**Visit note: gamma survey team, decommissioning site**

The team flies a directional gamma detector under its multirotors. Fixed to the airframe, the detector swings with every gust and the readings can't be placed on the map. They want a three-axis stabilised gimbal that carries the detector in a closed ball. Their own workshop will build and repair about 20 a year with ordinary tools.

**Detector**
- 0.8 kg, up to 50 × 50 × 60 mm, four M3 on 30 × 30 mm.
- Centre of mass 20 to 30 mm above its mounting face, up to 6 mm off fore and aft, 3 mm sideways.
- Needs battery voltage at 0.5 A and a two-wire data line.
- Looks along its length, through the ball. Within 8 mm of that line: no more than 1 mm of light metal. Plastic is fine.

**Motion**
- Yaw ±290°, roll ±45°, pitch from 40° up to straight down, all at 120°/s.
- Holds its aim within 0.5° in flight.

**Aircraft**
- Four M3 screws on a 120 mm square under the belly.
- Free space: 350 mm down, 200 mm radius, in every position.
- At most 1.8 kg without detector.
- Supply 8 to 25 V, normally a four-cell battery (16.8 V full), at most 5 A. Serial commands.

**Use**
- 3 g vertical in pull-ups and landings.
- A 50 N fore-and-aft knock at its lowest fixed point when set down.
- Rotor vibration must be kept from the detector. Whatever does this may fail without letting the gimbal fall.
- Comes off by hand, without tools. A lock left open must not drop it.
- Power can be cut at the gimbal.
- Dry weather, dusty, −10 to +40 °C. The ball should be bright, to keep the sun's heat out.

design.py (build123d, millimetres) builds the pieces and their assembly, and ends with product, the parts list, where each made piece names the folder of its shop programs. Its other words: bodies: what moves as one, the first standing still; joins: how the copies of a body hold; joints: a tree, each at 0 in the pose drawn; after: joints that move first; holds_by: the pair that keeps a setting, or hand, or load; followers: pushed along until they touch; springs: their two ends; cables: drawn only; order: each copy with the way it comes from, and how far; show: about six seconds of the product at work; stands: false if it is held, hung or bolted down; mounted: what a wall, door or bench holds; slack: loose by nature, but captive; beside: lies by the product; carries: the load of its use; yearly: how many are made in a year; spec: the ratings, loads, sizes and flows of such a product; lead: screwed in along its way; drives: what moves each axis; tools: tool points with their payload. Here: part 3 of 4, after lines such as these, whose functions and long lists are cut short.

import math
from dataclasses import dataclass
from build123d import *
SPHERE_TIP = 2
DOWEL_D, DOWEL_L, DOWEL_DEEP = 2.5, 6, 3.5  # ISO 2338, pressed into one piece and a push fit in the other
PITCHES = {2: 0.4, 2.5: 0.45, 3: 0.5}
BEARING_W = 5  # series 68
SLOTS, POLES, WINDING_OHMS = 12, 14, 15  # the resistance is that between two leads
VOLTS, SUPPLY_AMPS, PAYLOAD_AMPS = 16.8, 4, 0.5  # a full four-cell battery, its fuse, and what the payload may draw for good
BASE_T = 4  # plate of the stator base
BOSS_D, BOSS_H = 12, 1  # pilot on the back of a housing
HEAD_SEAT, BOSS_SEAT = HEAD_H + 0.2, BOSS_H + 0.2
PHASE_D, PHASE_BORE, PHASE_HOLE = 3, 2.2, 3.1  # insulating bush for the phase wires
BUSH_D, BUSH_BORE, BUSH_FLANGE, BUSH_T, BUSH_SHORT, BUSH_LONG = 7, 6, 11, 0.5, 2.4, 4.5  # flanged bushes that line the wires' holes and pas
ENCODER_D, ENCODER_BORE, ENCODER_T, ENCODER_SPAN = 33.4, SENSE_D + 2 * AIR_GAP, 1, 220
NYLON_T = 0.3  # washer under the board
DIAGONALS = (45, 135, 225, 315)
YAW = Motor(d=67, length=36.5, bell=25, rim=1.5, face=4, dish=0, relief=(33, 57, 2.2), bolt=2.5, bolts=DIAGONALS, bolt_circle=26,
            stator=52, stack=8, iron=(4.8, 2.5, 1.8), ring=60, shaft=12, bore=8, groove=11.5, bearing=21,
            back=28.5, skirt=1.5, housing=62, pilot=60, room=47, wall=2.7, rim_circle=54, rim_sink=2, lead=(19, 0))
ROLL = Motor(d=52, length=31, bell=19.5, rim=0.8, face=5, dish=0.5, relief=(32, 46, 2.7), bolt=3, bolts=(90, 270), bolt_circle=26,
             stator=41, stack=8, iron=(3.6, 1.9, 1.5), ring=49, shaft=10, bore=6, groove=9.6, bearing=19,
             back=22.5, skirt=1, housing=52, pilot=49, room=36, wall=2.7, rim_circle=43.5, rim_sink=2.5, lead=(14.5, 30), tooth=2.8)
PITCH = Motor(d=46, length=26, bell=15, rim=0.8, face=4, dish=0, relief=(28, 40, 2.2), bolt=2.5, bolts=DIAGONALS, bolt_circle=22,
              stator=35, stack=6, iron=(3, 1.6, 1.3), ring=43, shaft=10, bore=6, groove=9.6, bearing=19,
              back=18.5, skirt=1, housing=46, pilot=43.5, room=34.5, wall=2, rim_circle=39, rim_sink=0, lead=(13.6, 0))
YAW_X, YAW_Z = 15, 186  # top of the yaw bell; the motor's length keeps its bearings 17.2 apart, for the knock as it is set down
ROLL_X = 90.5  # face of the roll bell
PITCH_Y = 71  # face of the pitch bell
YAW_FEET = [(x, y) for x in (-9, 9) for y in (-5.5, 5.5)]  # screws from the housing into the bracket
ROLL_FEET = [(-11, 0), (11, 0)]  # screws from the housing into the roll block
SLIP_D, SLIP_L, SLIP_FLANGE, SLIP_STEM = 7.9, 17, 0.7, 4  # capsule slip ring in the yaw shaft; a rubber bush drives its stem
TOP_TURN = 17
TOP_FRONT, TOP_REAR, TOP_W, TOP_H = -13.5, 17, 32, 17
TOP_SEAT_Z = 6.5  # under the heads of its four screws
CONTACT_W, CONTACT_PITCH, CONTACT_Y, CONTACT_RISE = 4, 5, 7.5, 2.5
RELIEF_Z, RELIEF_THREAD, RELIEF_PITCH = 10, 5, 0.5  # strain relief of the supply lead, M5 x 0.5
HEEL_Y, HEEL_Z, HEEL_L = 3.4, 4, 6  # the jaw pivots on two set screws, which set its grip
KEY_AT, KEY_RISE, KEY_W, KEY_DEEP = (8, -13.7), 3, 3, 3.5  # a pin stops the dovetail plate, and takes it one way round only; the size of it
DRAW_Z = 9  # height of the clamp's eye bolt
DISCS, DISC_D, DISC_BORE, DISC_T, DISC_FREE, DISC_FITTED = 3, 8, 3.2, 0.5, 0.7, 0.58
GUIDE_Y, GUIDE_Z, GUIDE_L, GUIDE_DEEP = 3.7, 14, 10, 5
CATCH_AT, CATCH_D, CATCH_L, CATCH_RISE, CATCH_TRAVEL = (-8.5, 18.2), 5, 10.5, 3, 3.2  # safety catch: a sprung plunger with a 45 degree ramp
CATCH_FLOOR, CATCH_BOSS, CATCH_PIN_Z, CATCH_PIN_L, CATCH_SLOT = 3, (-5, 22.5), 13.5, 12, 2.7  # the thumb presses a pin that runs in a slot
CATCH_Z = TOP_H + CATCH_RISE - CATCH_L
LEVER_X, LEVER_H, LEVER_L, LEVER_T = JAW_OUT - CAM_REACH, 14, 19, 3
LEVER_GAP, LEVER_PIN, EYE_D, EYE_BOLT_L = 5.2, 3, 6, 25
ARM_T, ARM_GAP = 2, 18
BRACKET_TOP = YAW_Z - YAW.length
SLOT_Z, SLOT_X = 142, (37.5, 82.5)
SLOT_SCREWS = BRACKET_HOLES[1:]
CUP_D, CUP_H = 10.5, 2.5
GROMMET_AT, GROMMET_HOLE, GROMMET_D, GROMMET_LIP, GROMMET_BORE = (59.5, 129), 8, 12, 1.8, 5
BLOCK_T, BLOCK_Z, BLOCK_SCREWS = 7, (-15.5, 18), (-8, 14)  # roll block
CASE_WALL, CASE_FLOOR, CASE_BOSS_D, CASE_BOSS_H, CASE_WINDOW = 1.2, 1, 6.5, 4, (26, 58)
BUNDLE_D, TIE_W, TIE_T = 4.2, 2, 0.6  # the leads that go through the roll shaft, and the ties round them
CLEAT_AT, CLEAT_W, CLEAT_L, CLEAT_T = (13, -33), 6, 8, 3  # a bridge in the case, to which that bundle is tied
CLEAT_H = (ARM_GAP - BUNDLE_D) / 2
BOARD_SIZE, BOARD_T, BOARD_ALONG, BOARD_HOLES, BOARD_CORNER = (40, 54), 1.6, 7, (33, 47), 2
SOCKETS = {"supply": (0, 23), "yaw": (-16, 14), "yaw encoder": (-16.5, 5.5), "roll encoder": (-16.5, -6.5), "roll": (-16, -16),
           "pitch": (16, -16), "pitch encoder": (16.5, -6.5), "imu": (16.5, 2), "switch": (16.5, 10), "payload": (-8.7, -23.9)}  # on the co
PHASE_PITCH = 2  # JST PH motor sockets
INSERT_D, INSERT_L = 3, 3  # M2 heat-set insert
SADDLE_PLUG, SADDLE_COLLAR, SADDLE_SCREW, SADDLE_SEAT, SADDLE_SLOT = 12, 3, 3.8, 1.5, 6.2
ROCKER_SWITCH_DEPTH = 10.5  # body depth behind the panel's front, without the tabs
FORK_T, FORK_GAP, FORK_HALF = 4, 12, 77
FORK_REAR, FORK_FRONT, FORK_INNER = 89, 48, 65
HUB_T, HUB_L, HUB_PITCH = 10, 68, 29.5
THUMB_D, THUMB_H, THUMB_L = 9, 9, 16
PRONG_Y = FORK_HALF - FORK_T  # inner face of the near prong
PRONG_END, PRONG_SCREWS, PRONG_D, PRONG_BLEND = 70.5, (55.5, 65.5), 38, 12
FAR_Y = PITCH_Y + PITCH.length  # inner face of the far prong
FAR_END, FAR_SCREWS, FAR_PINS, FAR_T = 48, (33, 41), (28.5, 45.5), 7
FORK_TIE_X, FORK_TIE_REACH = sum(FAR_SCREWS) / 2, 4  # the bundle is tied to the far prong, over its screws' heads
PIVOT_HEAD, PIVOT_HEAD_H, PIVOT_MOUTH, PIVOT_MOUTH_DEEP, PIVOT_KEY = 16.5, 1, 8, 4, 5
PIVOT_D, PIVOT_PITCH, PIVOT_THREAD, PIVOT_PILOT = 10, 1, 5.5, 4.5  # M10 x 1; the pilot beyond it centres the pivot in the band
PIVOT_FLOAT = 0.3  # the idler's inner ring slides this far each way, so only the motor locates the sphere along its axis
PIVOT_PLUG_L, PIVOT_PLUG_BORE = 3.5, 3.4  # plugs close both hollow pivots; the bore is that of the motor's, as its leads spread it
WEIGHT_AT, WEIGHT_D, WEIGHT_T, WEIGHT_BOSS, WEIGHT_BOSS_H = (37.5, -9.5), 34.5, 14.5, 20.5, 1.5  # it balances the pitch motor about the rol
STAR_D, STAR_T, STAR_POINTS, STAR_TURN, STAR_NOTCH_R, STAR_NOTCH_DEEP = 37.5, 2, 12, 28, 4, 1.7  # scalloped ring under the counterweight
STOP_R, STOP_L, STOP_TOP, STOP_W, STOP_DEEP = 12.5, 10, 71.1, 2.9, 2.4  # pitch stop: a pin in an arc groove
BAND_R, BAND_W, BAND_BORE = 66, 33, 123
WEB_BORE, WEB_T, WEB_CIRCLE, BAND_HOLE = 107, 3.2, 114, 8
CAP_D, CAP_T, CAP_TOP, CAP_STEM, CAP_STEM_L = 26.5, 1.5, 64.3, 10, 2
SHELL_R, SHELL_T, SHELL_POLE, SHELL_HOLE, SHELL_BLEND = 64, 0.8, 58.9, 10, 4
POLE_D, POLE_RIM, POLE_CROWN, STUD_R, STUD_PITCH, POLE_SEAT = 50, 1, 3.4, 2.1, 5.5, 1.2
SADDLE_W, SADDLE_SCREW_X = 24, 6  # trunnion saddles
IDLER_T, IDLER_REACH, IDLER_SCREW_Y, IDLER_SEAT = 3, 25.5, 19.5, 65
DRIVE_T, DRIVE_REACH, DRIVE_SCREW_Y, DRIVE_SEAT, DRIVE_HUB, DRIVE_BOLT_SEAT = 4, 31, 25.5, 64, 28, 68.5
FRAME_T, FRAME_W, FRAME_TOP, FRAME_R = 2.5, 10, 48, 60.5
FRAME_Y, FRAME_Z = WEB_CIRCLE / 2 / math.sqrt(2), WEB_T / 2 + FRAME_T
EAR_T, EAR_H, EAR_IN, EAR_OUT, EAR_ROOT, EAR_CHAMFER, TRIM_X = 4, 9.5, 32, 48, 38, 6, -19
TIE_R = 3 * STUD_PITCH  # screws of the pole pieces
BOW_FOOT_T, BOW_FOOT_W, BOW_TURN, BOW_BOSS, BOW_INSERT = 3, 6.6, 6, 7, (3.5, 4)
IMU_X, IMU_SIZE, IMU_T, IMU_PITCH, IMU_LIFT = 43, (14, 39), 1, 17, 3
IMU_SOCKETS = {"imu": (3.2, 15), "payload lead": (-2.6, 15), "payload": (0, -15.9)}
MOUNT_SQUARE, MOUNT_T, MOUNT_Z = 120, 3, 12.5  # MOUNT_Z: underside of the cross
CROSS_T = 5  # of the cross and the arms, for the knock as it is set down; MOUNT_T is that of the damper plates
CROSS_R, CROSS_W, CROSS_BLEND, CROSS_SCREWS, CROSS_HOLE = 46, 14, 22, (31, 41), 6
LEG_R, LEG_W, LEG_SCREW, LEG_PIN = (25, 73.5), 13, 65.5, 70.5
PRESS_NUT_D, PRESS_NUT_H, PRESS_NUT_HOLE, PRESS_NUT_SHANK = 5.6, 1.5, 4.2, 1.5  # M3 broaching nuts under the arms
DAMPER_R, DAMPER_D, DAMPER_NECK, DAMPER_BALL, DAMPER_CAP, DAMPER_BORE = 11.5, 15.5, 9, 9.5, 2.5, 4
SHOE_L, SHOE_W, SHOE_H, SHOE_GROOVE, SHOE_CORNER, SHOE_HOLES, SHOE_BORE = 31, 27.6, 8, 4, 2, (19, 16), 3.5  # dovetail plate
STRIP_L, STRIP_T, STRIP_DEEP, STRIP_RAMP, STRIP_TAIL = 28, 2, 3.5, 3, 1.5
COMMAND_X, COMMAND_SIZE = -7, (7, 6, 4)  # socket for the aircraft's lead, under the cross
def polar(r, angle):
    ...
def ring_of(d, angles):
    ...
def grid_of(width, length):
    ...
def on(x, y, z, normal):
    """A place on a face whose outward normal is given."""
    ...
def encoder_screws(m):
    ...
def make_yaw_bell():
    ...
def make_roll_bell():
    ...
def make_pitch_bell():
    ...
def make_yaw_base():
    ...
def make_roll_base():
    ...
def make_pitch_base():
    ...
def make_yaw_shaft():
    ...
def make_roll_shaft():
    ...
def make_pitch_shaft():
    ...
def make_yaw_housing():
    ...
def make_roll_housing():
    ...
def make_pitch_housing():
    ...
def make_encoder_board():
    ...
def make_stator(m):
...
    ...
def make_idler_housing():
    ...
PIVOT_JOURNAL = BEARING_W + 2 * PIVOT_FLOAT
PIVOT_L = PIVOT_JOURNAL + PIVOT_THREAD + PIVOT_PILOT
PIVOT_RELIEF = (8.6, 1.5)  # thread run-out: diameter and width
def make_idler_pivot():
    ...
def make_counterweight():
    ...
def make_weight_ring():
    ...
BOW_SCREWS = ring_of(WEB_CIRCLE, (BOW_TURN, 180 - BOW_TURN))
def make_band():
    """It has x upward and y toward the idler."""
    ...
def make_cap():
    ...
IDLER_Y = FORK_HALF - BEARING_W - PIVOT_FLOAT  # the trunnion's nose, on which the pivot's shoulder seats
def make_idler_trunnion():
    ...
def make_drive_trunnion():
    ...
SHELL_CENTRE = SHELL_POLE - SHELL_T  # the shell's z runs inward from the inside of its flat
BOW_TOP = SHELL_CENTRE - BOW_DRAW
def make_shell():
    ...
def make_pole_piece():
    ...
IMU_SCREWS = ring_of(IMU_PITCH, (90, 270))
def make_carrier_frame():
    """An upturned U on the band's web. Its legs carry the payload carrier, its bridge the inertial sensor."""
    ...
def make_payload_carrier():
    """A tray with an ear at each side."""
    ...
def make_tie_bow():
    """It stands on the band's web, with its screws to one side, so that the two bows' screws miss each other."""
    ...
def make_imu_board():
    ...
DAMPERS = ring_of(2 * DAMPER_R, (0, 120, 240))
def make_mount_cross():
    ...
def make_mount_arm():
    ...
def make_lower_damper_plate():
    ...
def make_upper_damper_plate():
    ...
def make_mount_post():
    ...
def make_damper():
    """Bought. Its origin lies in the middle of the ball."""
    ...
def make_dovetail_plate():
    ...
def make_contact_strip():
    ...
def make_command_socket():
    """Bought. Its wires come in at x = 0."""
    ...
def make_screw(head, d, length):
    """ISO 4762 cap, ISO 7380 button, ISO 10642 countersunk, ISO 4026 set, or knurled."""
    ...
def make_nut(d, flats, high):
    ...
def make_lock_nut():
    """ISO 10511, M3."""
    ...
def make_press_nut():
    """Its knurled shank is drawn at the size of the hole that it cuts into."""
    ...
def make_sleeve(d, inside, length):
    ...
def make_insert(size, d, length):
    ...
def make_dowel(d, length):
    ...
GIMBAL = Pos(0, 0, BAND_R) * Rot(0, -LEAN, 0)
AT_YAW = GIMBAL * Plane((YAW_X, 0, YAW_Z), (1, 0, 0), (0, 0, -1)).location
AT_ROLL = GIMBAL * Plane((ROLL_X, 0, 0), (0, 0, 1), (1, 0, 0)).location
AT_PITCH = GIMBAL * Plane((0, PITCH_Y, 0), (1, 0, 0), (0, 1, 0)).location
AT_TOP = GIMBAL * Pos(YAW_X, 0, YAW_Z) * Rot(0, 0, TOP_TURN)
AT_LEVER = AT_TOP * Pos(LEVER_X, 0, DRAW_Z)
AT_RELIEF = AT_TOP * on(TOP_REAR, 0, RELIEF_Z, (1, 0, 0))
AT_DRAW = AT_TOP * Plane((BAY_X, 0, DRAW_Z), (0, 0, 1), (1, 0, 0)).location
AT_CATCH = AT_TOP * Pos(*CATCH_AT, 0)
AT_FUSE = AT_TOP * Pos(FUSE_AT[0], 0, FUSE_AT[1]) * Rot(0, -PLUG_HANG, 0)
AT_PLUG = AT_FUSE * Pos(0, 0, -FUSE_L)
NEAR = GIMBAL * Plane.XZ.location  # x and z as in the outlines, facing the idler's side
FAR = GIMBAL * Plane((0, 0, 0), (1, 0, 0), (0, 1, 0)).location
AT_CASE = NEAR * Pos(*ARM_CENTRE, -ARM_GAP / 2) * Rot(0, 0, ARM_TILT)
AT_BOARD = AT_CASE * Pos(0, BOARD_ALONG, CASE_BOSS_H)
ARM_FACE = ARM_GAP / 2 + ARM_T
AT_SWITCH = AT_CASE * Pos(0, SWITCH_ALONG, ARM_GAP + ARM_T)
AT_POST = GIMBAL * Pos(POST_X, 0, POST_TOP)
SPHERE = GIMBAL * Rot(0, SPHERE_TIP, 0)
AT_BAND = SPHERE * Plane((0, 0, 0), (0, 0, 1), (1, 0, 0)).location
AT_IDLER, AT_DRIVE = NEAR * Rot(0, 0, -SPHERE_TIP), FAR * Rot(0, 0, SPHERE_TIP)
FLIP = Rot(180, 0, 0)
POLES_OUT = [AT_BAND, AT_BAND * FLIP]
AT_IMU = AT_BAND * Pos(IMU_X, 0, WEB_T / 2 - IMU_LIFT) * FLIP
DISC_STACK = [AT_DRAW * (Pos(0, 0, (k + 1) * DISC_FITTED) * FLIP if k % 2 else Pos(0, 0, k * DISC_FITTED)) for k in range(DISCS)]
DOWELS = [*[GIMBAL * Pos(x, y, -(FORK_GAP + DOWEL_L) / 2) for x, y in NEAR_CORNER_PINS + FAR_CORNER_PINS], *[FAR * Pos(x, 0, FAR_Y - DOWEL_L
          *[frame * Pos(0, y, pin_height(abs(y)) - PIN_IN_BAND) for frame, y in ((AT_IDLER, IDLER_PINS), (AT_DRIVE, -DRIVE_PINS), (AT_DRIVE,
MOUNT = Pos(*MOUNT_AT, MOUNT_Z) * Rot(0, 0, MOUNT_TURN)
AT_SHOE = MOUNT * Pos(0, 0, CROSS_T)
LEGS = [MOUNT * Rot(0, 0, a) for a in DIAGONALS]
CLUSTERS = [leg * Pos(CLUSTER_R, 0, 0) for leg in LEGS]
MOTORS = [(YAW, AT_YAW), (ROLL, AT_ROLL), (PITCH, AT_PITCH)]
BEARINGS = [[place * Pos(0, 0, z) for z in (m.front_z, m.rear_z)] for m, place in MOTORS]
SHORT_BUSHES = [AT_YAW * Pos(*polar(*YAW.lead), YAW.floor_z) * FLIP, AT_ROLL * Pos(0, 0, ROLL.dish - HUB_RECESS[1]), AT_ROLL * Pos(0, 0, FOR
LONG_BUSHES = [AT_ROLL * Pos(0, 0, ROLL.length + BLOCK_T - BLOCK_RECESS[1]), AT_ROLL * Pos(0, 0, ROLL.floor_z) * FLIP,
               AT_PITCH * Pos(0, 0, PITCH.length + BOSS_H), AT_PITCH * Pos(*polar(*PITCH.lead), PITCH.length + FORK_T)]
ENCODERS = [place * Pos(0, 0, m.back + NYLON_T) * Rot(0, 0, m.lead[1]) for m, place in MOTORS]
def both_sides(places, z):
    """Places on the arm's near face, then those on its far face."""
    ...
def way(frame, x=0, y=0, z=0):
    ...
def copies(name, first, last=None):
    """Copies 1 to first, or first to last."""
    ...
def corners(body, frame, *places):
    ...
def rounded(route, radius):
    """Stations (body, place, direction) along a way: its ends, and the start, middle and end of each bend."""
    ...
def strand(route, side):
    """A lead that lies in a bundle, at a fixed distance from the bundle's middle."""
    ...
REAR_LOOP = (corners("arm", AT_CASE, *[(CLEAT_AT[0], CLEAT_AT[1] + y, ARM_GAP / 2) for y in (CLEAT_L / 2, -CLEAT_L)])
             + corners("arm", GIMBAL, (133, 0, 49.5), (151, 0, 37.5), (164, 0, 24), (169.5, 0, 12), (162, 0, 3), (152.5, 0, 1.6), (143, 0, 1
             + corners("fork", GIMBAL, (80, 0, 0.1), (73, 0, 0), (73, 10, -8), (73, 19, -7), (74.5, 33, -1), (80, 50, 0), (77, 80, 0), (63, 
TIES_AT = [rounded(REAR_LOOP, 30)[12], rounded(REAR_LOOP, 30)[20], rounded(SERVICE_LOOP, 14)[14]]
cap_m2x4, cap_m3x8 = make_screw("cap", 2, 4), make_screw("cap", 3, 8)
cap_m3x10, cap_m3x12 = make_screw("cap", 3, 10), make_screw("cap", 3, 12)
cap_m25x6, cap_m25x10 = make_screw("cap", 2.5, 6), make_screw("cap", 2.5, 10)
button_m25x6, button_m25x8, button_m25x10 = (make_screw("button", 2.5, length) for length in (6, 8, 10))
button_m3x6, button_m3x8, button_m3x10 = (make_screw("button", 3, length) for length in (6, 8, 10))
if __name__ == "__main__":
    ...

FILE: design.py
    sunk_m3x8, sunk_m3x10, heel_screw = make_screw("sunk", 3, 8), make_screw("sunk", 3, 10), make_screw("set", 3, HEEL_L)
    pitch_rim_screw, thumb_screw, imu_screw = make_screw("button", 2.5, 16), make_screw("thumb", 3, THUMB_L), make_screw("cap", 2, 10)
    inner_12, outer_12 = make_inner_ring(YAW.shaft), make_outer_ring(YAW.shaft, YAW.bearing)
    inner_10, outer_10 = make_inner_ring(ROLL.shaft), make_outer_ring(ROLL.shaft, ROLL.bearing)
    wave_10, clip_10, sense_8 = make_wave_washer(ROLL.shaft), make_circlip(ROLL.groove, 2.4, 3, 1.5), make_sense_magnet(ROLL)
    encoder, nylon_washer, imu_spacer = make_encoder_board(), make_sleeve(5, 2.2, NYLON_T), make_sleeve(4, 2.2, IMU_LIFT)
    short_bush, long_bush, phase_bush = make_wire_bush(BUSH_SHORT), make_wire_bush(BUSH_LONG), make_sleeve(PHASE_D, PHASE_BORE, BASE_T)
    insert, bow_insert, nut_m2, press_nut = make_insert(2, INSERT_D, INSERT_L), make_insert(2.5, *BOW_INSERT), make_nut(2, 4, 1.6), make_press_nut()
    guide_pin, dowel, loop_tie = make_dowel(DOWEL_D, GUIDE_L), make_dowel(DOWEL_D, DOWEL_L), make_cable_tie()
    disc_spring, trim_screw, trim_nut = make_disc_spring(), make_screw("cap", 3, 12), make_lock_nut()
    spacer, cup_washer = make_arm_spacer(), make_cup_washer()
    shell, pole_piece, tie_bow = make_shell(), make_pole_piece(), make_tie_bow()
    mount_arm, lower_plate, upper_plate = make_mount_arm(), make_lower_damper_plate(), make_upper_damper_plate()
    damper, mount_post = make_damper(), make_mount_post()
    idler_bearing = NEAR * Pos(0, 0, FORK_HALF - BEARING_W)

    assembly = Compound(children=[
        AT_TOP * make_top_block(),  # Top block-1
        *[AT_TOP * Pos(x, y, TOP_SEAT_Z) * cap_m25x10 for x, y in ring_of(YAW.bolt_circle, YAW.bolts)],  # Top screw
        AT_TOP * make_clamp_jaw(),  # Clamp jaw-1
        *[AT_TOP * on(TOP_FRONT - HEEL_L, y, HEEL_Z, (-1, 0, 0)) * heel_screw for y in (-HEEL_Y, HEEL_Y)],  # Heel screw
        AT_LEVER * make_clamp_lever(),  # Clamp lever-1
        AT_LEVER * make_eye_bolt(),  # Eye bolt-1
        AT_LEVER * Pos(0, 0, -LEVER_H / 2) * make_dowel(LEVER_PIN, LEVER_H),  # Lever pin-1
        AT_TOP * on(TOP_FRONT, 0, DRAW_Z, (-1, 0, 0)) * make_clamp_spring(),  # Clamp spring-1
        *[AT_TOP * on(TOP_FRONT + GUIDE_DEEP, y, GUIDE_Z, (-1, 0, 0)) * guide_pin for y in (-GUIDE_Y, GUIDE_Y)],  # Guide pin
        *[place * disc_spring for place in DISC_STACK],  # Disc spring
        AT_DRAW * Pos(0, 0, DISCS * DISC_FITTED) * make_draw_nut(),  # Draw nut-1
        AT_TOP * Pos(*KEY_AT, TOP_H + KEY_RISE - DOWEL_L) * dowel,  # Key pin-1
        AT_CATCH * Pos(0, 0, CATCH_FLOOR) * make_catch_spring(),  # Catch spring-1
        AT_CATCH * Pos(0, 0, CATCH_Z) * make_safety_catch(),  # Safety catch-1
        AT_CATCH * on(0, 0.5 - CATCH_D / 2, CATCH_PIN_Z, (0, 1, 0)) * make_dowel(DOWEL_D, CATCH_PIN_L),  # Catch pin-1
        AT_TOP * Pos(0, CONTACT_Y, TOP_H) * make_spring_contacts(),  # Spring contact connector-1
        AT_RELIEF * make_strain_relief(),  # Strain relief-1
        AT_PLUG * make_supply_plug(),  # Supply plug-1
        AT_FUSE * make_supply_fuse(),  # Supply fuse-1
        AT_TOP * make_lead_sleeve(),  # Lead sleeve-1

        AT_YAW * Rot(0, 0, -TOP_TURN) * make_yaw_bell(),  # Yaw bell-1
        AT_YAW * make_yaw_shaft(),  # Yaw shaft-1
        AT_YAW * Pos(0, 0, YAW.ring_z) * make_magnet_ring(YAW),  # Yaw rotor-1
        AT_YAW * Pos(0, 0, YAW.stack_z) * make_stator(YAW),  # Yaw stator-1
        AT_YAW * make_yaw_base(),  # Yaw base-1
        AT_YAW * make_yaw_housing(),  # Yaw housing-1
        AT_YAW * Pos(0, 0, YAW.wave_z) * make_wave_washer(YAW.shaft),  # Wave washer 12-1
        AT_YAW * Pos(0, 0, YAW.clip_z) * make_circlip(YAW.groove, 3.3, 3.4, 1.7),  # Circlip 12-1
        AT_YAW * Pos(0, 0, YAW.sense_z) * make_sense_magnet(YAW),  # Encoder magnet 10-1
        AT_YAW * Pos(0, 0, YAW.end_z) * make_slip_ring_case(),  # Slip ring case-1
        AT_YAW * Pos(0, 0, YAW.end_z) * make_slip_ring_rotor(),  # Slip ring rotor-1
        AT_YAW * Pos(0, 0, YAW.floor_z) * make_sleeve(BUSH_D, SLIP_STEM, YAW.wall + BOSS_H),  # Slip ring bush-1
        AT_ROLL * make_roll_bell(),  # Roll bell-1
        AT_ROLL * make_roll_shaft(),  # Roll shaft-1
        AT_ROLL * Pos(0, 0, ROLL.ring_z) * make_magnet_ring(ROLL),  # Roll rotor-1
        AT_ROLL * Pos(0, 0, ROLL.stack_z) * make_stator(ROLL),  # Roll stator-1
        AT_ROLL * make_roll_base(),  # Roll base-1
        AT_ROLL * make_roll_housing(),  # Roll housing-1
        AT_PITCH * Rot(0, 0, SPHERE_TIP) * make_pitch_bell(),  # Pitch bell-1
        AT_PITCH * make_pitch_shaft(),  # Pitch shaft-1
        AT_PITCH * Pos(0, 0, PITCH.ring_z) * make_magnet_ring(PITCH),  # Pitch rotor-1
        AT_PITCH * Pos(0, 0, PITCH.stack_z) * make_stator(PITCH),  # Pitch stator-1
        AT_PITCH * make_pitch_base(),  # Pitch base-1
        AT_PITCH * make_pitch_housing(),  # Pitch housing-1
        *[place * inner_12 for place in (*BEARINGS[0], idler_bearing)],  # Bearing 6801 inner ring
        *[place * outer_12 for place in (*BEARINGS[0], idler_bearing)],  # Bearing 6801 outer ring
        *[place * inner_10 for place in (*BEARINGS[1], *BEARINGS[2])],  # Bearing 6800 inner ring
        *[place * outer_10 for place in (*BEARINGS[1], *BEARINGS[2])],  # Bearing 6800 outer ring
        *[place * Pos(0, 0, m.wave_z) * wave_10 for m, place in MOTORS[1:]],  # Wave washer 10
        *[place * Pos(0, 0, m.clip_z) * clip_10 for m, place in MOTORS[1:]],  # Circlip 10
        *[place * Pos(0, 0, m.sense_z) * sense_8 for m, place in MOTORS[1:]],  # Encoder magnet 8
        *[place * Pos(*polar(*m.lead), m.back - BASE_T) * phase_bush for m, place in MOTORS],  # Phase bush
        *[place * short_bush for place in SHORT_BUSHES],  # Short wire bush
        *[place * long_bush for place in LONG_BUSHES],  # Long wire bush
        *[place * encoder for place in ENCODERS],  # Encoder board
        *[place * Pos(x, y, m.back) * nylon_washer for m, place in MOTORS for x, y in encoder_screws(m)],  # Encoder washer
        *[place * Pos(x, y, m.back + NYLON_T + ENCODER_T) * cap_m2x4 for m, place in MOTORS for x, y in encoder_screws(m)],  # Encoder screw
        *[place * Pos(x, y, m.length - m.rim_sink) * button_m25x10 for m, place in MOTORS[:2] for x, y in ring_of(m.rim_circle, DIAGONALS)],  # Rim screw
        *[AT_PITCH * Pos(x, y, PITCH.length + FORK_T) * pitch_rim_screw for x, y in ring_of(PITCH.rim_circle, DIAGONALS)],  # Pitch rim screw
        *[place * Pos(x, y, m.floor_z) * FLIP * sunk_m3x8 for (m, place), feet in zip(MOTORS, (YAW_FEET, ROLL_FEET)) for x, y in feet],  # Housing screw

        GIMBAL * Pos(YAW_X, 0, BRACKET_TOP) * make_yaw_bracket(),  # Yaw bracket-1
        NEAR * Pos(0, 0, ARM_GAP / 2) * make_near_arm_plate(),  # Near arm plate-1
        NEAR * Pos(0, 0, -ARM_FACE) * make_far_arm_plate(),  # Far arm plate-1
        *[NEAR * Pos(x, z, -ARM_GAP / 2) * spacer for x, z in SPACERS],  # Arm spacer
        *[place * button_m25x6 for place in both_sides(SPACERS, ARM_FACE)],  # Spacer screw
        *[place * cup_washer for place in both_sides([(x, SLOT_Z) for x in SLOT_SCREWS], ARM_FACE)],  # Cup washer
        *[place * sunk_m3x10 for place in both_sides([(x, SLOT_Z) for x in SLOT_SCREWS], ARM_FACE + CUP_H)],  # Balance screw
        AT_ROLL * Pos(0, 0, ROLL.length) * make_roll_block(),  # Roll block-1
        *[place * button_m3x6 for place in both_sides([(BLOCK_X, z) for z in BLOCK_SCREWS], ARM_FACE)],  # Block screw
        AT_CASE * make_controller_case(),  # Controller case-1
        *[AT_CASE * Pos(x, y, CASE_BOSS_H) * insert for x, y in BOARD_SCREWS],  # Case insert
        AT_BOARD * make_controller_board(),  # Controller board-1
        *[AT_CASE * Pos(x, y, CASE_BOSS_H + BOARD_T) * cap_m2x4 for x, y in BOARD_SCREWS],  # Board screw
        AT_SWITCH * make_rocker_switch_housing(),  # Power switch-1
        AT_SWITCH * make_rocker_switch_rocker(),  # Switch rocker-1
        NEAR * Pos(*GROMMET_AT, ARM_FACE) * make_grommet(),  # Grommet-1
        AT_POST * make_post_saddle(),  # Post saddle-1
        AT_POST * Pos(SADDLE_SCREW, 0, -SADDLE_SEAT) * FLIP * cap_m3x8,  # Post screw-1
        AT_POST * make_post(),  # Post-1
        *[on(*place, heading) * loop_tie for body, place, heading in TIES_AT],  # Cable tie
        AT_CASE * Plane((*CLEAT_AT, CLEAT_H), (0, 0, 1), (0, -1, 0)).location * make_anchor_tie(CLEAT_W, CLEAT_T, BUNDLE_D / 2),  # Case tie-1

        AT_ROLL * Pos(0, 0, ROLL.dish) * make_fork_hub(),  # Fork hub-1
        *[AT_ROLL * Pos(x, y, FORK_REAR - HUB_T - ROLL_X) * FLIP * thumb_screw for x, y in ring_of(ROLL.bolt_circle, ROLL.bolts)],  # Hub screw
        GIMBAL * Pos(0, 0, FORK_GAP / 2) * make_fork_plate(),  # Fork plate-1
        GIMBAL * FLIP * Pos(0, 0, FORK_GAP / 2) * make_lower_fork_plate(),  # Lower fork plate-1
        *[place * dowel for place in DOWELS],  # Dowel
        *[GIMBAL * on(x, y, side * (FORK_GAP / 2 + FORK_T), (0, 0, side)) * button_m3x8 for side in (1, -1) for x, y in FORK_SCREWS],  # Fork screw
        *[side * Pos(*CENTRE_SCREW, FORK_GAP / 2 + FORK_T - CENTRE_SPOT[1]) * button_m3x6 for side in (GIMBAL, GIMBAL * FLIP)],  # Centre screw
        GIMBAL * make_near_corner(),  # Near corner-1
        GIMBAL * make_far_corner(),  # Far corner-1
        NEAR * Pos(0, 0, PRONG_Y) * make_near_prong(),  # Near prong-1
        FAR * Pos(0, 0, FAR_Y) * make_far_prong(),  # Far prong-1
        *[NEAR * Pos(x, 0, FORK_HALF) * button_m3x10 for x in PRONG_SCREWS],  # Prong screw
        *[FAR * Pos(x, 0, FAR_Y + FORK_T) * button_m3x10 for x in FAR_SCREWS],  # Prong screw
        NEAR * Pos(0, 0, PRONG_Y) * make_idler_housing(),  # Idler housing-1
        *[NEAR * Pos(x, z, FORK_HALF) * button_m25x8 for x, z in IDLER_SCREWS],  # Idler screw
        NEAR * Pos(0, 0, FORK_HALF + PIVOT_FLOAT) * make_idler_pivot(),  # Idler pivot-1
        NEAR * Pos(0, 0, FORK_HALF + PIVOT_FLOAT + PIVOT_HEAD_H - PIVOT_MOUTH_DEEP) * make_dowel(PIVOT_MOUTH, PIVOT_PLUG_L),  # Pivot plug-1
        NEAR * Pos(*WEIGHT_AT, FORK_HALF) * make_weight_ring(),  # Weight ring-1
        NEAR * Pos(*WEIGHT_AT, FORK_HALF + STAR_T) * make_counterweight(),  # Counterweight-1
        *[NEAR * Pos(x, z, PRONG_Y) * FLIP * button_m25x10 for x, z in WEIGHT_SCREWS],  # Weight screw
        GIMBAL * Plane((FORK_TIE_X, FAR_Y + FORK_T, 0), (0, 1, 0), (-1, 0, 0)).location * make_anchor_tie(FORK_GAP, FAR_T + FORK_T, FORK_TIE_REACH),  # Fork tie-1

        AT_BAND * make_band(),  # Band-1
        SPHERE * Pos(0, 0, CAP_TOP) * make_cap(),  # Cap-1
        AT_IDLER * make_idler_trunnion(),  # Idler trunnion-1
        AT_IDLER * Pos(0, -STOP_R, STOP_TOP - STOP_L) * make_dowel(DOWEL_D, STOP_L),  # Stop pin-1
        AT_DRIVE * make_drive_trunnion(),  # Drive trunnion-1
        AT_DRIVE * Pos(0, 0, PITCH_Y - HEAD_SEAT - PIVOT_PLUG_L) * make_sleeve(BAND_HOLE, PIVOT_PLUG_BORE, PIVOT_PLUG_L),  # Lead plug-1

        *[AT_IDLER * Pos(x, y, IDLER_SEAT) * button_m25x6 for x, y in grid_of(2 * SADDLE_SCREW_X, 2 * IDLER_SCREW_Y)],  # Trunnion screw
        *[AT_DRIVE * Pos(x, y, DRIVE_SEAT) * button_m25x8 for x, y in grid_of(2 * SADDLE_SCREW_X, 2 * DRIVE_SCREW_Y)],  # Drive trunnion screw
        *[AT_DRIVE * Pos(x, y, DRIVE_BOLT_SEAT) * FLIP * cap_m25x6 for x, y in ring_of(PITCH.bolt_circle, PITCH.bolts)],  # Drive screw
        AT_BAND * Pos(0, 0, WEB_T / 2) * make_carrier_frame(),  # Carrier frame-1
        *[AT_BAND * Pos(x, y, FRAME_Z) * cap_m25x6 for x, y in ring_of(WEB_CIRCLE, DIAGONALS)],  # Carrier screw
        AT_BAND * make_payload_carrier(),  # Payload carrier-1
        *[AT_BAND * Pos(TRIM_X, y, FRAME_Z + EAR_T) * trim_screw for y in (-FRAME_Y, FRAME_Y)],  # Trim screw
        *[AT_BAND * Pos(TRIM_X, y, WEB_T / 2) * FLIP * trim_nut for y in (-FRAME_Y, FRAME_Y)],  # Trim nut
        *[pole * tie_bow for pole in POLES_OUT],  # Tie bow
        *[pole * Pos(x, 0, BOW_TOP) * bow_insert for pole in POLES_OUT for x in (-TIE_R, TIE_R)],  # Bow insert
        *[pole * Pos(x, y, WEB_T / 2 + BOW_FOOT_T) * cap_m25x6 for pole in POLES_OUT for x, y in BOW_SCREWS],  # Tie screw
        *[pole * Pos(0, 0, SHELL_CENTRE) * FLIP * shell for pole in POLES_OUT],  # Shell
        *[pole * Pos(0, 0, SHELL_POLE) * pole_piece for pole in POLES_OUT],  # Pole piece
        *[pole * Pos(x, 0, SHELL_POLE + POLE_SEAT) * button_m25x6 for pole in POLES_OUT for x in (-TIE_R, TIE_R)],  # Pole screw
        AT_IMU * make_imu_board(),  # IMU board-1
        *[AT_IMU * Pos(x, y, -IMU_LIFT) * imu_spacer for x, y in IMU_SCREWS],  # IMU spacer
        *[AT_IMU * Pos(x, y, IMU_T) * imu_screw for x, y in IMU_SCREWS],  # IMU screw
        *[AT_IMU * Pos(x, y, -IMU_LIFT - FRAME_T) * FLIP * nut_m2 for x, y in IMU_SCREWS],  # IMU nut

        MOUNT * make_mount_cross(),  # Mount cross-1
        AT_SHOE * make_dovetail_plate(),  # Dovetail plate-1
        AT_SHOE * Pos(0, 0, SHOE_H - STRIP_DEEP) * make_contact_strip(),  # Contact pad connector-1
        MOUNT * Pos(COMMAND_X, 0, 0) * make_command_socket(),  # Command socket-1
        *[MOUNT * Pos(x, y, 0) * FLIP * button_m3x10 for x, y in grid_of(*SHOE_HOLES)],  # Dovetail screw
        *[leg * Pos(0, 0, -CROSS_T) * mount_arm for leg in LEGS],  # Mount arm
        *[leg * Pos(r, 0, CROSS_T) * cap_m3x12 for leg in LEGS for r in CROSS_SCREWS],  # Mount screw
        *[leg * Pos(LEG_SCREW, 0, MOUNT_T) * cap_m3x10 for leg in LEGS],  # Mount arm screw
        *[leg * Pos(r, 0, -CROSS_T) * FLIP * press_nut for leg in LEGS for r in (*CROSS_SCREWS, LEG_SCREW)],  # Mount nut
        *[leg * Pos(LEG_PIN, 0, -MOUNT_T) * dowel for leg in LEGS],  # Mount pin
        *[cluster * lower_plate for cluster in CLUSTERS],  # Lower damper plate
        *[cluster * Pos(x, y, MOUNT_T + DAMPER_BALL / 2) * damper for cluster in CLUSTERS for x, y in DAMPERS],  # Damper
        *[cluster * Pos(0, 0, MOUNT_T + DAMPER_BALL) * upper_plate for cluster in CLUSTERS],  # Upper damper plate
        *[cluster * Pos(0, 0, -MOUNT_Z) * mount_post for cluster in CLUSTERS],  # Mount post
        *[cluster * Pos(0, 0, 2 * MOUNT_T + DAMPER_BALL) * cap_m3x8 for cluster in CLUSTERS],  # Mount post screw
    ])


def made(name, material, finish, **more):
    return {name: {"folder": name.lower().replace(" ", "_"), "material": material, "finish": finish, **more}}


def unit(name, material, finish, grams, **more):
    return {"bought": name, "material": material, "finish": finish, "grams": grams, **more}


def thread(male, d, pitch, start, end):
    return [{"male": male, "d": d, "pitch": pitch, "from": start, "to": end}]


ALUMINIUM, STAINLESS = "aluminium 6061-T6", "stainless steel 303"
CARBON = "phenolic laminate"
BLACK, TWILL, DARK = "#17171a anodised aluminium", "#2b2a28 plastic", "#2b2a28 anodised aluminium"
FAMILIES = [
    (ALUMINIUM, BLACK, ["Top block", "Clamp jaw", "Clamp lever", "Yaw bell", "Yaw base", "Yaw housing", "Roll bell", "Roll base", "Roll housing", "Pitch bell", "Pitch base",
                        "Pitch housing", "Yaw bracket", "Arm spacer", "Roll block", "Fork hub", "Near corner", "Far corner", "Idler housing", "Post saddle",
                        "Dovetail plate", "Mount post"]),
    (ALUMINIUM, "aluminium", ["Cap", "Drive trunnion", "Carrier frame", "Payload carrier"]),
    (STAINLESS, "stainless steel", ["Yaw shaft", "Roll shaft", "Pitch shaft", "Counterweight", "Draw nut"]),
    (STAINLESS, "blackened steel", ["Safety catch"]),
    (ALUMINIUM, DARK, ["Near arm plate", "Far arm plate", "Mount cross", "Mount arm", "Lower damper plate"]),
    (CARBON, TWILL, ["Post", "Fork plate", "Lower fork plate", "Near prong", "Far prong", "Upper damper plate"]),
    ("PA12", "white plastic", ["Pole piece"]),
    ("PA12", "grey plastic", ["Controller case", "Tie bow"]),
    ("FR4", "green", ["Controller board", "Encoder board", "IMU board"]),
    (ALUMINIUM, "#d9dcdf anodised aluminium", ["Band"]),
    (ALUMINIUM, "#6e1622 anodised aluminium", ["Weight ring"]),
    ("aluminium 5052-H32", "chrome", ["Shell"]),
    ("stainless steel 304", "stainless steel", ["Clamp spring", "Catch spring"]),
]
# The idler pivot, the eye bolt and every screw but the balance and trim screws go in with medium threadlocker, which the joins leave out
SCREWS = {
    "ISO4762 M2x4": ["Encoder screw", "Board screw"], "ISO4762 M2x10": ["IMU screw"], "ISO4762 M2.5x6": ["Drive screw", "Carrier screw", "Tie screw"],
    "ISO4762 M2.5x10": ["Top screw"], "ISO4762 M3x8": ["Post screw", "Mount post screw"], "ISO4762 M3x10": ["Mount arm screw"], "ISO4762 M3x12": ["Trim screw", "Mount screw"], "ISO10511 M3": ["Trim nut"],
    "ISO7380 M2.5x6": ["Spacer screw", "Trunnion screw", "Pole screw"], "ISO7380 M2.5x8": ["Idler screw", "Drive trunnion screw"], "ISO7380 M2.5x10": ["Rim screw", "Weight screw"],
    "ISO7380 M2.5x16": ["Pitch rim screw"], "ISO7380 M3x6": ["Block screw", "Centre screw"], "ISO7380 M3x8": ["Fork screw"],
    "ISO7380 M3x10": ["Prong screw", "Dovetail screw"], "ISO4026 M3x6": ["Heel screw"], "ISO10642 M3x8": ["Housing screw"], "ISO10642 M3x10": ["Balance screw"],
    "ISO4032 M2": ["IMU nut"], "ISO2338 3x14": ["Lever pin"], "ISO2338 2.5x12": ["Catch pin"], "ISO2338 2.5x10": ["Guide pin", "Stop pin"], "ISO2338 2.5x6": ["Mount pin", "Dowel"],
}
YAW_MOTOR = f"frameless outrunner gimbal motor 52 x 8, {SLOTS} slots, {POLES} poles, {WINDING_OHMS} ohm, 0.27 N m"
ROLL_MOTOR = f"frameless outrunner gimbal motor 41 x 8, {SLOTS} slots, {POLES} poles, {WINDING_OHMS} ohm, 0.17 N m"
PITCH_MOTOR = f"frameless outrunner gimbal motor 35 x 6, {SLOTS} slots, {POLES} poles, {WINDING_OHMS} ohm, 0.1 N m"
SLIP_RING = "capsule slip ring 7.9 x 17, 12 ways, 1 A each"
SWITCH = "rectangular rocker switch 15 x 10.5, cut-out 13.5 x 8.5, 1-pole, 3 A"
WINDING, MAGNETS = "laminated silicon steel with copper coils", "steel ring with neodymium magnets"

PIECES = {
    **{name: entry for material, finish, names in FAMILIES for one in names for name, entry in made(one, material, finish).items()},
    **made("Idler pivot", STAINLESS, "stainless steel", threads=thread(True, PIVOT_D, PIVOT_PITCH, [0, 0, -PIVOT_JOURNAL - PIVOT_RELIEF[1]], [0, 0, PIVOT_PILOT - PIVOT_L])),
    **made("Idler trunnion", STAINLESS, "stainless steel", threads=thread(False, PIVOT_D, PIVOT_PITCH, [0, 0, IDLER_Y], [0, 0, BAND_R])),
    **{name: {"bought": size, "finish": "stainless steel"} for size, names in SCREWS.items() for name in names},
    **{f"Bearing {size} {ring} ring": {"bought": f"BEARING {size}"} for size in (6800, 6801) for ring in ("inner", "outer")},
    "Key pin": {"bought": "ISO2338 2.5x6", "finish": "blackened steel"},
    "Encoder washer": {"bought": "NYLON M2"},
    "Case insert": {"bought": "INSERT M2x3"},
    "Bow insert": {"bought": "INSERT M2.5x4"},
    "Disc spring": unit(f"disc spring DIN 2093, {DISC_D} x {DISC_BORE} x {DISC_T}, free height {DISC_FREE}, 290 N at {DISC_FITTED}", "spring steel", "blackened spring steel", 0.17),
    "Yaw stator": unit(YAW_MOTOR, WINDING, "copper", 70), "Yaw rotor": unit(YAW_MOTOR, MAGNETS, "nickel", 40),
    "Roll stator": unit(ROLL_MOTOR, WINDING, "copper", 42), "Roll rotor": unit(ROLL_MOTOR, MAGNETS, "nickel", 30),
    "Pitch stator": unit(PITCH_MOTOR, WINDING, "copper", 22), "Pitch rotor": unit(PITCH_MOTOR, MAGNETS, "nickel", 21),
    "Wave washer 12": unit("wave spring washer 12 x 18 x 0.2, for 12 mm shaft, 25 N", "spring steel", "bright steel", 0.22, flexible=True),
    "Wave washer 10": unit("wave spring washer 10 x 16 x 0.2, for 10 mm shaft, 30 N", "spring steel", "bright steel", 0.19, flexible=True),
    "Circlip 12": unit("shaft circlip DIN 471 12 x 1, groove 11.5 x 1.1", "spring steel", "blackened spring steel", 0.5),
    "Circlip 10": unit("shaft circlip DIN 471 10 x 1, groove 9.6 x 1.1", "spring steel", "blackened spring steel", 0.43),
    "Encoder magnet 10": unit("ring magnet 17 x 10 x 4, magnetised across, neodymium N50H", "neodymium magnet", "nickel", 4.5),
    "Encoder magnet 8": unit("ring magnet 17 x 8 x 4, magnetised across, neodymium N50H", "neodymium magnet", "nickel", 5.3),
    "Slip ring case": unit(SLIP_RING, "plastic with gold contacts", "black plastic", 2),
    "Slip ring rotor": unit(SLIP_RING, "plastic with gold contacts", "black plastic", 0.7),
    "Spring contact connector": unit("spring-loaded contact connector, 3 pins, 5 mm pitch, 3 A", "plastic with gold-plated brass pins", "brass", 0.6),
    "Contact pad connector": unit("contact pad connector with a wiping ramp, 3 pads, 5 mm pitch, 3 A", "plastic with gold-plated brass pads", "black plastic", 0.5),
    "Command socket": unit("wire-to-wire socket, 3 poles, 1.25 mm pitch, keyed, 1 A", "nylon with tinned brass pins", "black plastic", 0.15),
    "Strain relief": unit("screw-in strain relief M5 x 0.5 with boot, for a 3.5 mm lead", "brass with a plastic boot", "black plastic", 0.8,
                          threads=thread(True, RELIEF_THREAD, RELIEF_PITCH, [0, 0, 0], [0, 0, -4])),
    "Supply plug": unit("XT30 (2+2) battery connector, 2 poles and 2 signal pins, keyed, 25 V DC, 15 A", "nylon with gold-plated brass pins", "black plastic", 1.2),
    "Supply fuse": unit(f"in-line fuse {SUPPLY_AMPS} A, 32 V DC, axial, in an adhesive-lined boot", "ceramic fuse in a plastic boot", "black plastic", 0.5),
    "Lead sleeve": unit("heat-shrink sleeve for a 3.5 mm lead, adhesive-lined, 11 long", "rubber", "black rubber", 0.1, flexible=True),
    "Eye bolt": unit("swing eye bolt M3 x 25, eye 6 x 3, stainless A2-70", "stainless steel", "stainless steel", 2, threads=thread(True, 3, PITCHES[3], [13, 0, 0], [EYE_BOLT_L, 0, 0])),
    "Hub screw": unit("knurled socket screw M3 x 16, aluminium head 9 x 9", "steel with an aluminium head", "black paint", 2.2, threads=thread(True, 3, PITCHES[3], [0, 0, 0], [0, 0, -THUMB_L])),
    "Mount nut": unit("knurled broaching nut M3 for laminate and aluminium, 5.6 x 1.5, for a 4.2 mm hole", "stainless steel", "stainless steel", 0.3,
                      threads=thread(False, 3, PITCHES[3], [0, 0, -PRESS_NUT_SHANK], [0, 0, PRESS_NUT_H])),
    "Cup washer": unit("countersunk cup washer M3, 10.5 x 2.5, aluminium", "aluminium", BLACK, 0.35),
    "IMU spacer": unit("round spacer M2 x 3, bore 2.2, outside 4, nylon", "nylon", "white plastic", 0.03),
    "Power switch": unit(SWITCH, "pa66", "black plastic", 1.4), "Switch rocker": unit(SWITCH, "pa66", "black plastic", 0.5),
    "Grommet": unit("rubber grommet for an 8 mm hole, 8 x 5, 2 mm panel", "rubber", "black rubber", 0.45, flexible=True),
    "Short wire bush": unit("flanged plain bush 6 x 7 x 2.4, flange 11, plastic", "pa6", "black plastic", 0.07),
    "Long wire bush": unit("flanged plain bush 6 x 7 x 4.5, flange 11, plastic", "pa6", "black plastic", 0.1),
    "Phase bush": unit("insulating bush 2.2 x 3 x 4, nylon", "nylon", "white plastic", 0.02),
    "Pivot plug": unit("plug 8 x 3.5, white silicone rubber", "silicone", "#f2f2ee rubber", 0.2),
    "Lead plug": unit("slit plug 8 x 3.5, white silicone foam", "silicone", "#f2f2ee rubber", 0.05, flexible=True),
    "Slip ring bush": unit("rubber sleeve 3.8 x 7, NBR, cut 3.7 long", "rubber", "black rubber", 0.12),  # drawn as the stem stretches it
    "Cable tie": unit("cable tie 2 x 80, nylon", "pa66", "black plastic", 0.1, flexible=True),
    "Case tie": unit("cable tie 2 x 60, nylon", "pa66", "black plastic", 0.1, flexible=True),
    "Fork tie": unit("cable tie 2 x 100, nylon", "pa66", "black plastic", 0.15, flexible=True),
    "Damper": unit("silicone damper ball 15.5 x 20.5, for 9 mm holes in 3 mm plates", "silicone", "#0b5fe0 rubber", 2.2, flexible=True),
}

# The yaw bell is fixed to the aircraft, so its stator turns with the arm.
# The yaw bracket and the payload carrier slide in slots for balance; screws clamp them, so they are listed with the arm and the sphere
BODIES = {
    "top": ["Top block-1"],
    "arm": ["Yaw stator-1", "Yaw base-1", "Yaw housing-1", "Slip ring rotor-1", "Slip ring bush-1", "Roll stator-1", "Roll base-1", "Roll housing-1", *copies("Bearing 6801 outer ring", 2),
            *copies("Bearing 6800 outer ring", 2), *copies("Encoder board", 2), *copies("Encoder washer", 4), *copies("Encoder screw", 4), *copies("Rim screw", 8),
            *copies("Housing screw", 6), "Yaw bracket-1", "Near arm plate-1", "Far arm plate-1", *copies("Arm spacer", 4), *copies("Spacer screw", 8), *copies("Cup washer", 4),
            *copies("Balance screw", 4), "Roll block-1", *copies("Block screw", 4), "Controller case-1", *copies("Case insert", 4), "Controller board-1",
            *copies("Board screw", 4), "Power switch-1", "Grommet-1", "Post saddle-1", "Post screw-1", "Post-1", *copies("Cable tie", 3),
            *copies("Phase bush", 2), "Short wire bush-1", *copies("Long wire bush", 2), "Case tie-1"],
    "fork": ["Roll bell-1", "Roll shaft-1", "Roll rotor-1", *copies("Bearing 6800 inner ring", 2), "Wave washer 10-1", "Circlip 10-1", "Encoder magnet 8-1", "Fork hub-1",
             *copies("Hub screw", 2), "Fork plate-1", "Lower fork plate-1", *copies("Fork screw", 12), "Near corner-1", "Far corner-1", "Near prong-1", "Far prong-1", *copies("Prong screw", 4),
             "Idler housing-1", *copies("Idler screw", 4), "Bearing 6801 outer ring-3", "Weight ring-1", "Counterweight-1", *copies("Weight screw", 2), "Pitch stator-1", "Pitch base-1",
             "Pitch housing-1", *copies("Bearing 6800 outer ring", 3, 4), "Encoder board-3", *copies("Encoder washer", 5, 6), *copies("Encoder screw", 5, 6), *copies("Pitch rim screw", 4),
             *copies("Centre screw", 2), "Phase bush-3", *copies("Short wire bush", 2, 3), *copies("Long wire bush", 3, 4), *copies("Dowel", 6), "Fork tie-1"],
    "sphere": ["Pitch bell-1", "Pitch shaft-1", "Pitch rotor-1", *copies("Bearing 6800 inner ring", 3, 4), "Wave washer 10-2", "Circlip 10-2", "Encoder magnet 8-2", "Idler pivot-1",
               "Bearing 6801 inner ring-3", "Band-1", "Cap-1", "Idler trunnion-1", "Stop pin-1", "Drive trunnion-1", *copies("Trunnion screw", 4), *copies("Drive trunnion screw", 4),
               *copies("Drive screw", 4), *copies("Dowel", 7, 9), "Carrier frame-1", *copies("Carrier screw", 4), "Payload carrier-1", *copies("Trim screw", 2), *copies("Trim nut", 2),
               *copies("Tie bow", 2), *copies("Bow insert", 4), *copies("Tie screw", 4), *copies("Shell", 2), *copies("Pole piece", 2), *copies("Pole screw", 4),
               "IMU board-1", *copies("IMU spacer", 2), *copies("IMU screw", 2), *copies("IMU nut", 2), "Pivot plug-1", "Lead plug-1"],
    "jaw": ["Clamp jaw-1", *copies("Heel screw", 2)],
    "lever": ["Clamp lever-1", "Lever pin-1"],
    "catch": ["Safety catch-1", "Catch pin-1"],
    "rocker": ["Switch rocker-1"],
    "plug": ["Supply plug-1", "Supply fuse-1", "Lead sleeve-1"],
}
MOUNT_COPIES = ["Mount cross-1", "Dovetail plate-1", "Contact pad connector-1", "Command socket-1", *copies("Dovetail screw", 4), *copies("Mount arm", 4), *copies("Mount screw", 8), *copies("Mount arm screw", 4),
                *copies("Mount nut", 12), *copies("Mount pin", 4), *copies("Lower damper plate", 4), *copies("Damper", 12), *copies("Upper damper plate", 4),
                *copies("Mount post", 4), *copies("Mount post screw", 4)]

# Each motor's own copies: its name, bearing, first bearing copy, wave washer, circlip and encoder magnet
MOTOR_COPIES = [("Yaw", 6801, 1, "Wave washer 12-1", "Circlip 12-1", "Encoder magnet 10-1"),
                ("Roll", 6800, 1, "Wave washer 10-1", "Circlip 10-1", "Encoder magnet 8-1"),
                ("Pitch", 6800, 3, "Wave washer 10-2", "Circlip 10-2", "Encoder magnet 8-2")]


def motor_joins(name, bearing, first, washer, clip, magnet):
    return [[f"{name} shaft-1", f"{name} bell-1", "press"], [f"{name} rotor-1", f"{name} bell-1", "glue"], [f"{name} stator-1", f"{name} base-1", "glue"],
            [magnet, f"{name} shaft-1", "glue"], [clip, f"{name} shaft-1", "snap"],
            *[[ring, f"{name} base-1", "press"] for ring in copies(f"Bearing {bearing} outer ring", first, first + 1)]]


JOINS = [
    *[join for motor in MOTOR_COPIES for join in motor_joins(*motor)],
    ["Slip ring case-1", "Yaw shaft-1", "glue"], ["Slip ring bush-1", "Yaw housing-1", "glue"], ["Slip ring rotor-1", "Slip ring bush-1", "press"],
    *[[f"Phase bush-{k}", f"{name} base-1", "glue"] for k, name in enumerate(("Yaw", "Roll", "Pitch"), 1)],
    *[[f"Short wire bush-{k}", f"{name}-1", "glue"] for k, name in enumerate(("Yaw housing", "Fork hub", "Fork hub"), 1)],
    *[[f"Long wire bush-{k}", f"{name}-1", "glue"] for k, name in enumerate(("Roll block", "Roll housing", "Pitch housing", "Far prong"), 1)],
    ["Supply fuse-1", "Supply plug-1", "glue"], ["Spring contact connector-1", "Top block-1", "glue"], ["Lever pin-1", "Clamp lever-1", "press"], ["Catch pin-1", "Safety catch-1", "press"],
    *[[f"Dowel-{k}", f"{name}-1", "press"] for k, name in enumerate(["Near corner"] * 2 + ["Far corner"] * 4 + ["Idler trunnion"] + ["Drive trunnion"] * 2, 1)],
    *[[pin, "Top block-1", "press"] for pin in (*copies("Guide pin", 2), "Key pin-1")],
    *[[insert, "Controller case-1", "press"] for insert in copies("Case insert", 4)],  # knurled, and melted in with a hot iron
    *[[f"Bow insert-{k + 1}", f"Tie bow-{k // 2 + 1}", "press"] for k in range(4)],  # likewise
    ["Case tie-1", "Controller case-1", "tie"], ["Fork tie-1", "Far corner-1", "tie"],
    ["Power switch-1", "Near arm plate-1", "snap"], ["Grommet-1", "Near arm plate-1", "snap"], ["Post-1", "Post saddle-1", "glue"],
    ["Bearing 6801 outer ring-3", "Idler housing-1", "press"], ["Stop pin-1", "Idler trunnion-1", "press"],
    ["Pivot plug-1", "Idler pivot-1", "press"], ["Lead plug-1", "Drive trunnion-1", "press"],
    ["Cap-1", "Band-1", "glue"], ["Contact pad connector-1", "Dovetail plate-1", "glue"], ["Command socket-1", "Mount cross-1", "glue"],
    *[[f"Mount nut-{k + 1}", f"Mount arm-{k // 3 + 1}", "press"] for k in range(12)],
    *[[f"Mount pin-{k}", f"Mount arm-{k}", "glue"] for k in range(1, 5)],
    *[[f"Damper-{k + 1}", f"{plate} damper plate-{k // 3 + 1}", "snap"] for k in range(12) for plate in ("Lower", "Upper")],
]


def put(names, frame=None, side=(0, 0, 1), travel=30):
    names = [names] if isinstance(names, str) else names
    return {"put": names, "from": way(frame, *side), "travel": travel} if frame else {"put": names}


def group(name, *steps):
    return {"group": name, "steps": list(steps)}


BELOW = (0, 0, -1)


def motor_steps(k):
    (name, bearing, first, washer, clip, magnet), frame = MOTOR_COPIES[k], MOTORS[k][1]
    rings = [[f"Bearing {bearing} {ring} ring-{n}" for ring in ("inner", "outer")] for n in (first, first + 1)]
    return [group(f"{name} rotor", put(f"{name} bell-1"), put(f"{name} shaft-1", frame, BELOW), put(f"{name} rotor-1", frame), put(washer, frame)),
            group(f"{name} motor", put(f"{name} base-1"), put(f"Phase bush-{k + 1}", frame), put(f"{name} stator-1", frame, BELOW), put(rings[0], frame, BELOW), put(rings[1], frame),
                  put(f"@{name} rotor", frame, BELOW, 40), put(clip, frame), put(magnet, frame),
                  put(copies("Encoder washer", 2 * k + 1, 2 * k + 2), frame), put(f"Encoder board-{k + 1}", frame), put(copies("Encoder screw", 2 * k + 1, 2 * k + 2), frame),
                  *([put(["Slip ring case-1", "Slip ring rotor-1"], frame)] if name == "Yaw" else []))]


FRONT, REAR = (-1, 0, 0), (1, 0, 0)
ORDER = [
    *motor_steps(0), *motor_steps(1), *motor_steps(2),
    group("clamp", put("Top block-1"), put("Key pin-1", AT_TOP), put("Strain relief-1", AT_RELIEF), put(copies("Guide pin", 2), AT_TOP, FRONT),
          put("Catch spring-1", AT_TOP), put("Safety catch-1", AT_TOP), put("Catch pin-1", AT_TOP, (0, 1, 0)),
          put("Clamp spring-1", AT_TOP, FRONT), put("Clamp jaw-1", AT_TOP, FRONT), put(copies("Heel screw", 2), AT_TOP, FRONT),
          *[put(name, AT_TOP, BELOW) for name in (*copies("Disc spring", DISCS), "Draw nut-1")], put("Eye bolt-1", AT_TOP, FRONT, 40),
          put("Clamp lever-1", AT_TOP, FRONT), put("Lever pin-1", AT_TOP), put("Spring contact connector-1", AT_TOP)),
    group("controller", put("Controller case-1"), put(copies("Case insert", 4), NEAR), put("Controller board-1", NEAR), put(copies("Board screw", 4), NEAR)),
    group("near plate", put("Near arm plate-1"), put("Grommet-1", NEAR), put(["Power switch-1", "Switch rocker-1"], NEAR)),
    group("fork", put("Lower fork plate-1"), put(["Fork hub-1", "Near corner-1", "Far corner-1"], GIMBAL), put(copies("Dowel", 4), GIMBAL, BELOW),
          put([*copies("Fork screw", 7, 12), "Centre screw-2"], GIMBAL, BELOW),
          put("Fork plate-1", GIMBAL), put([*copies("Fork screw", 6), "Centre screw-1"], GIMBAL), put("Short wire bush-2", GIMBAL, REAR), put("Short wire bush-3", GIMBAL, FRONT)),
    group("idler", put("Idler housing-1"), put(["Bearing 6801 inner ring-3", "Bearing 6801 outer ring-3"], NEAR), put("Near prong-1", NEAR), put(copies("Idler screw", 4), NEAR),
          put("Weight ring-1", NEAR), put("Counterweight-1", NEAR), put(copies("Weight screw", 2), FAR)),
    group("carrier", put("Carrier frame-1"), put(copies("IMU spacer", 2), AT_IMU), put("IMU board-1", AT_IMU), put(copies("IMU screw", 2), AT_IMU), put(copies("IMU nut", 2), AT_BAND),
          put("Payload carrier-1", AT_BAND, travel=50), put(copies("Trim screw", 2), AT_BAND), put(copies("Trim nut", 2), AT_IMU)),
    *[group(f"bow {k + 1}", put(f"Tie bow-{k + 1}"), put(copies("Bow insert", 2 * k + 1, 2 * k + 2), pole)) for k, pole in enumerate(POLES_OUT)],
    group("pitch drive", put("@Pitch motor"), put("Drive trunnion-1", NEAR), put([*copies("Drive screw", 4), *copies("Dowel", 8, 9)], NEAR), put("Lead plug-1", NEAR)),
    group("sphere", put("Band-1"), put("Cap-1", SPHERE), put("@carrier", AT_BAND, travel=90), put(copies("Carrier screw", 4), AT_BAND),
          put("Idler trunnion-1", NEAR), put(["Stop pin-1", "Dowel-7"], NEAR), put(copies("Trunnion screw", 4), NEAR),
          put("@pitch drive", FAR), put(copies("Drive trunnion screw", 4), FAR, travel=40),
          put("Pitch housing-1", FAR), put("Long wire bush-3", FAR), put("Far prong-1", FAR), put([*copies("Pitch rim screw", 4), "Long wire bush-4"], FAR),
          *[step for k, pole in enumerate(POLES_OUT) for step in (put(f"@bow {k + 1}", pole, travel=60), put(copies("Tie screw", 2 * k + 1, 2 * k + 2), pole, travel=60),
                                                                  put(f"Shell-{k + 1}", pole, travel=60), put(f"Pole piece-{k + 1}", pole), put(copies("Pole screw", 2 * k + 1, 2 * k + 2), pole))]),
    *[group(f"leg {k}", put(f"Mount arm-{k}"), put(copies("Mount nut", 3 * k - 2, 3 * k), MOUNT, BELOW), put(f"Mount pin-{k}", MOUNT)) for k in range(1, 5)],
    group("mount", put("Mount cross-1"), put("Dovetail plate-1", MOUNT), put(copies("Dovetail screw", 4), MOUNT, BELOW), put("Contact pad connector-1", MOUNT), put("Command socket-1", MOUNT, BELOW),
          *[put(f"@leg {k}", MOUNT, BELOW) for k in range(1, 5)], put(copies("Lower damper plate", 4), MOUNT), put([*copies("Mount screw", 8), *copies("Mount arm screw", 4)], MOUNT),
          put(copies("Damper", 12), MOUNT), put(copies("Upper damper plate", 4), MOUNT),
          put(copies("Mount post", 4), MOUNT, BELOW), put(copies("Mount post screw", 4), MOUNT)),
    put("Far arm plate-1"), put([*copies("Arm spacer", 4), "Roll block-1", "Yaw bracket-1"], NEAR), put(copies("Cup washer", 3, 4), FAR),
    put([*copies("Spacer screw", 5, 8), *copies("Block screw", 3, 4), *copies("Balance screw", 3, 4)], FAR),
    put("Long wire bush-1", AT_ROLL), put("@controller", NEAR),
    put("Yaw housing-1", GIMBAL), put([*copies("Housing screw", 4), "Short wire bush-1", "Slip ring bush-1"], GIMBAL), put("@Yaw motor", GIMBAL), put(copies("Rim screw", 4), AT_YAW),
    put("@clamp", AT_TOP), put(copies("Top screw", 4), AT_TOP), {"put": ["Lead sleeve-1"], "in_place": "threaded"}, put("Supply fuse-1", AT_PLUG, BELOW), put("Supply plug-1", AT_PLUG, BELOW),
    put("Roll housing-1", GIMBAL, FRONT, 50), put([*copies("Housing screw", 5, 6), "Long wire bush-2"], GIMBAL, FRONT),
    put("@Roll motor", GIMBAL, FRONT, 50), put(copies("Rim screw", 5, 8), AT_ROLL),
    put("Post saddle-1", GIMBAL, BELOW), put("Post screw-1", GIMBAL, BELOW), put("Post-1", GIMBAL, BELOW),
    put("@fork", GIMBAL, FRONT), put(copies("Hub screw", 2), GIMBAL, FRONT),
    put("@sphere", GIMBAL, FRONT, 100), put(copies("Dowel", 5, 6), FAR), put(copies("Prong screw", 3, 4), FAR),
    put("@idler", NEAR), put("Idler pivot-1", NEAR), put("Pivot plug-1", NEAR), put(copies("Prong screw", 2), NEAR),
    # The arm is still open: every lead is plugged into the controller and tied down, and only then the near plate closes it.
    {"put": [*copies("Cable tie", 3), "Case tie-1", "Fork tie-1"], "in_place": "tied"},
    put("@near plate", NEAR, travel=40), put(copies("Cup washer", 2), NEAR), put([*copies("Spacer screw", 4), *copies("Block screw", 2), *copies("Balance screw", 2)], NEAR),
    put("@mount", MOUNT),
]


def cable(d, finish, route, radius=8):
    stations = rounded(route, radius)
    kept = [a for a, b in zip(stations, stations[1:]) if (a[1] - b[1]).length > 0.5] + stations[-1:]
    return {"d": d, "finish": finish, "through": [[body, [round(v, 2) for v in place], [round(v, 4) for v in heading]] for body, place, heading in kept]}


def phases(route, d, radius=8):
    """A motor's three wires: each from its own pin of the socket, and then side by side."""
    row = AT_BOARD.y_axis.direction
    across = Plane(route[0][1], row, route[1][1] - route[0][1])
    strands = [strand(route, across.x_dir * x + across.y_dir * y) for x, y in ring_of(1.16 * d, (210, 90, 330))]
    return [cable(d, WIRE, [("arm", route[0][1] + row * pin * PHASE_PITCH), *wire[1:]], radius) for pin, wire in zip((-1, 0, 1), strands)]


WIRE, TEAL, RED = "black rubber", "#2a9bb5 plastic", "#b3201c rubber"
YAW_HOLE, ROLL_HOLE, PITCH_HOLE = (m.lead[0] for m, frame in MOTORS)
NOTCH_Z = ROLL.back + ROLL.skirt + 1.7


def slip_ring_lead(y, x):
    return (corners("arm", GIMBAL, (YAW_X, y - 2, YAW_Z - YAW.end_z - SLIP_END), (YAW_X, y - 2, 146.2), (30, y - 2, 146.2), (40, y, 146.2), (44.5, y, 135.5), (60, y, 134.5), (76, y - 4, 134))
            + corners("arm", AT_BOARD, (x, 33, BOARD_T + 7), (x, SOCKETS["supply"][1], BOARD_T + 7), (x, SOCKETS["supply"][1], BOARD_T + 0.5)))


def switch_lead(tab, y, height):
    x, z = SOCKETS["switch"][0], BOARD_T + height
    return (corners("arm", AT_SWITCH, (tab[0], 1, -ROCKER_SWITCH_DEPTH - 2.5))
            + corners("arm", AT_BOARD, (tab[0], -25.5, BOARD_T + 2.5), (tab[0] + 1, -15, z), (tab[0] + 2, y, z), (x, y, z), (x, y, BOARD_T + 0.5)))


def in_bundle(across, up):
    """One lead's way through the rear loop; it is placed where the bundle lies on its cleat."""
    return strand(REAR_LOOP, (AT_CASE * Pos(across, 0, up)).position - AT_CASE.position)


def into_sphere(socket, side):
    """From the bundle through the pitch shaft, and up inside the band, clear of the payload, to the board on the bridge."""
    x, y = IMU_SOCKETS[socket]
    return (corners("fork", AT_PITCH, (12, side, 38), (0, side, 37), (0.1, side, 24)) + corners("sphere", SPHERE, (0, 55, -side), (0, 48, 0.1 - side), (-5, 45 + side, 22))
            + corners("sphere", AT_IMU, (x - 1, 38, 9), (x, y, 9), (x, y, IMU_T + 0.5)))


def command_wire(pad, y):
    x, z, under = CONTACT_Y + pad * CONTACT_PITCH, SHOE_H - STRIP_DEEP - STRIP_TAIL + 0.3, -CROSS_T - COMMAND_SIZE[2] / 2
    return corners("top", AT_SHOE, (x, y, z), (0, y, z), (0, y, under), (COMMAND_X, y, under))
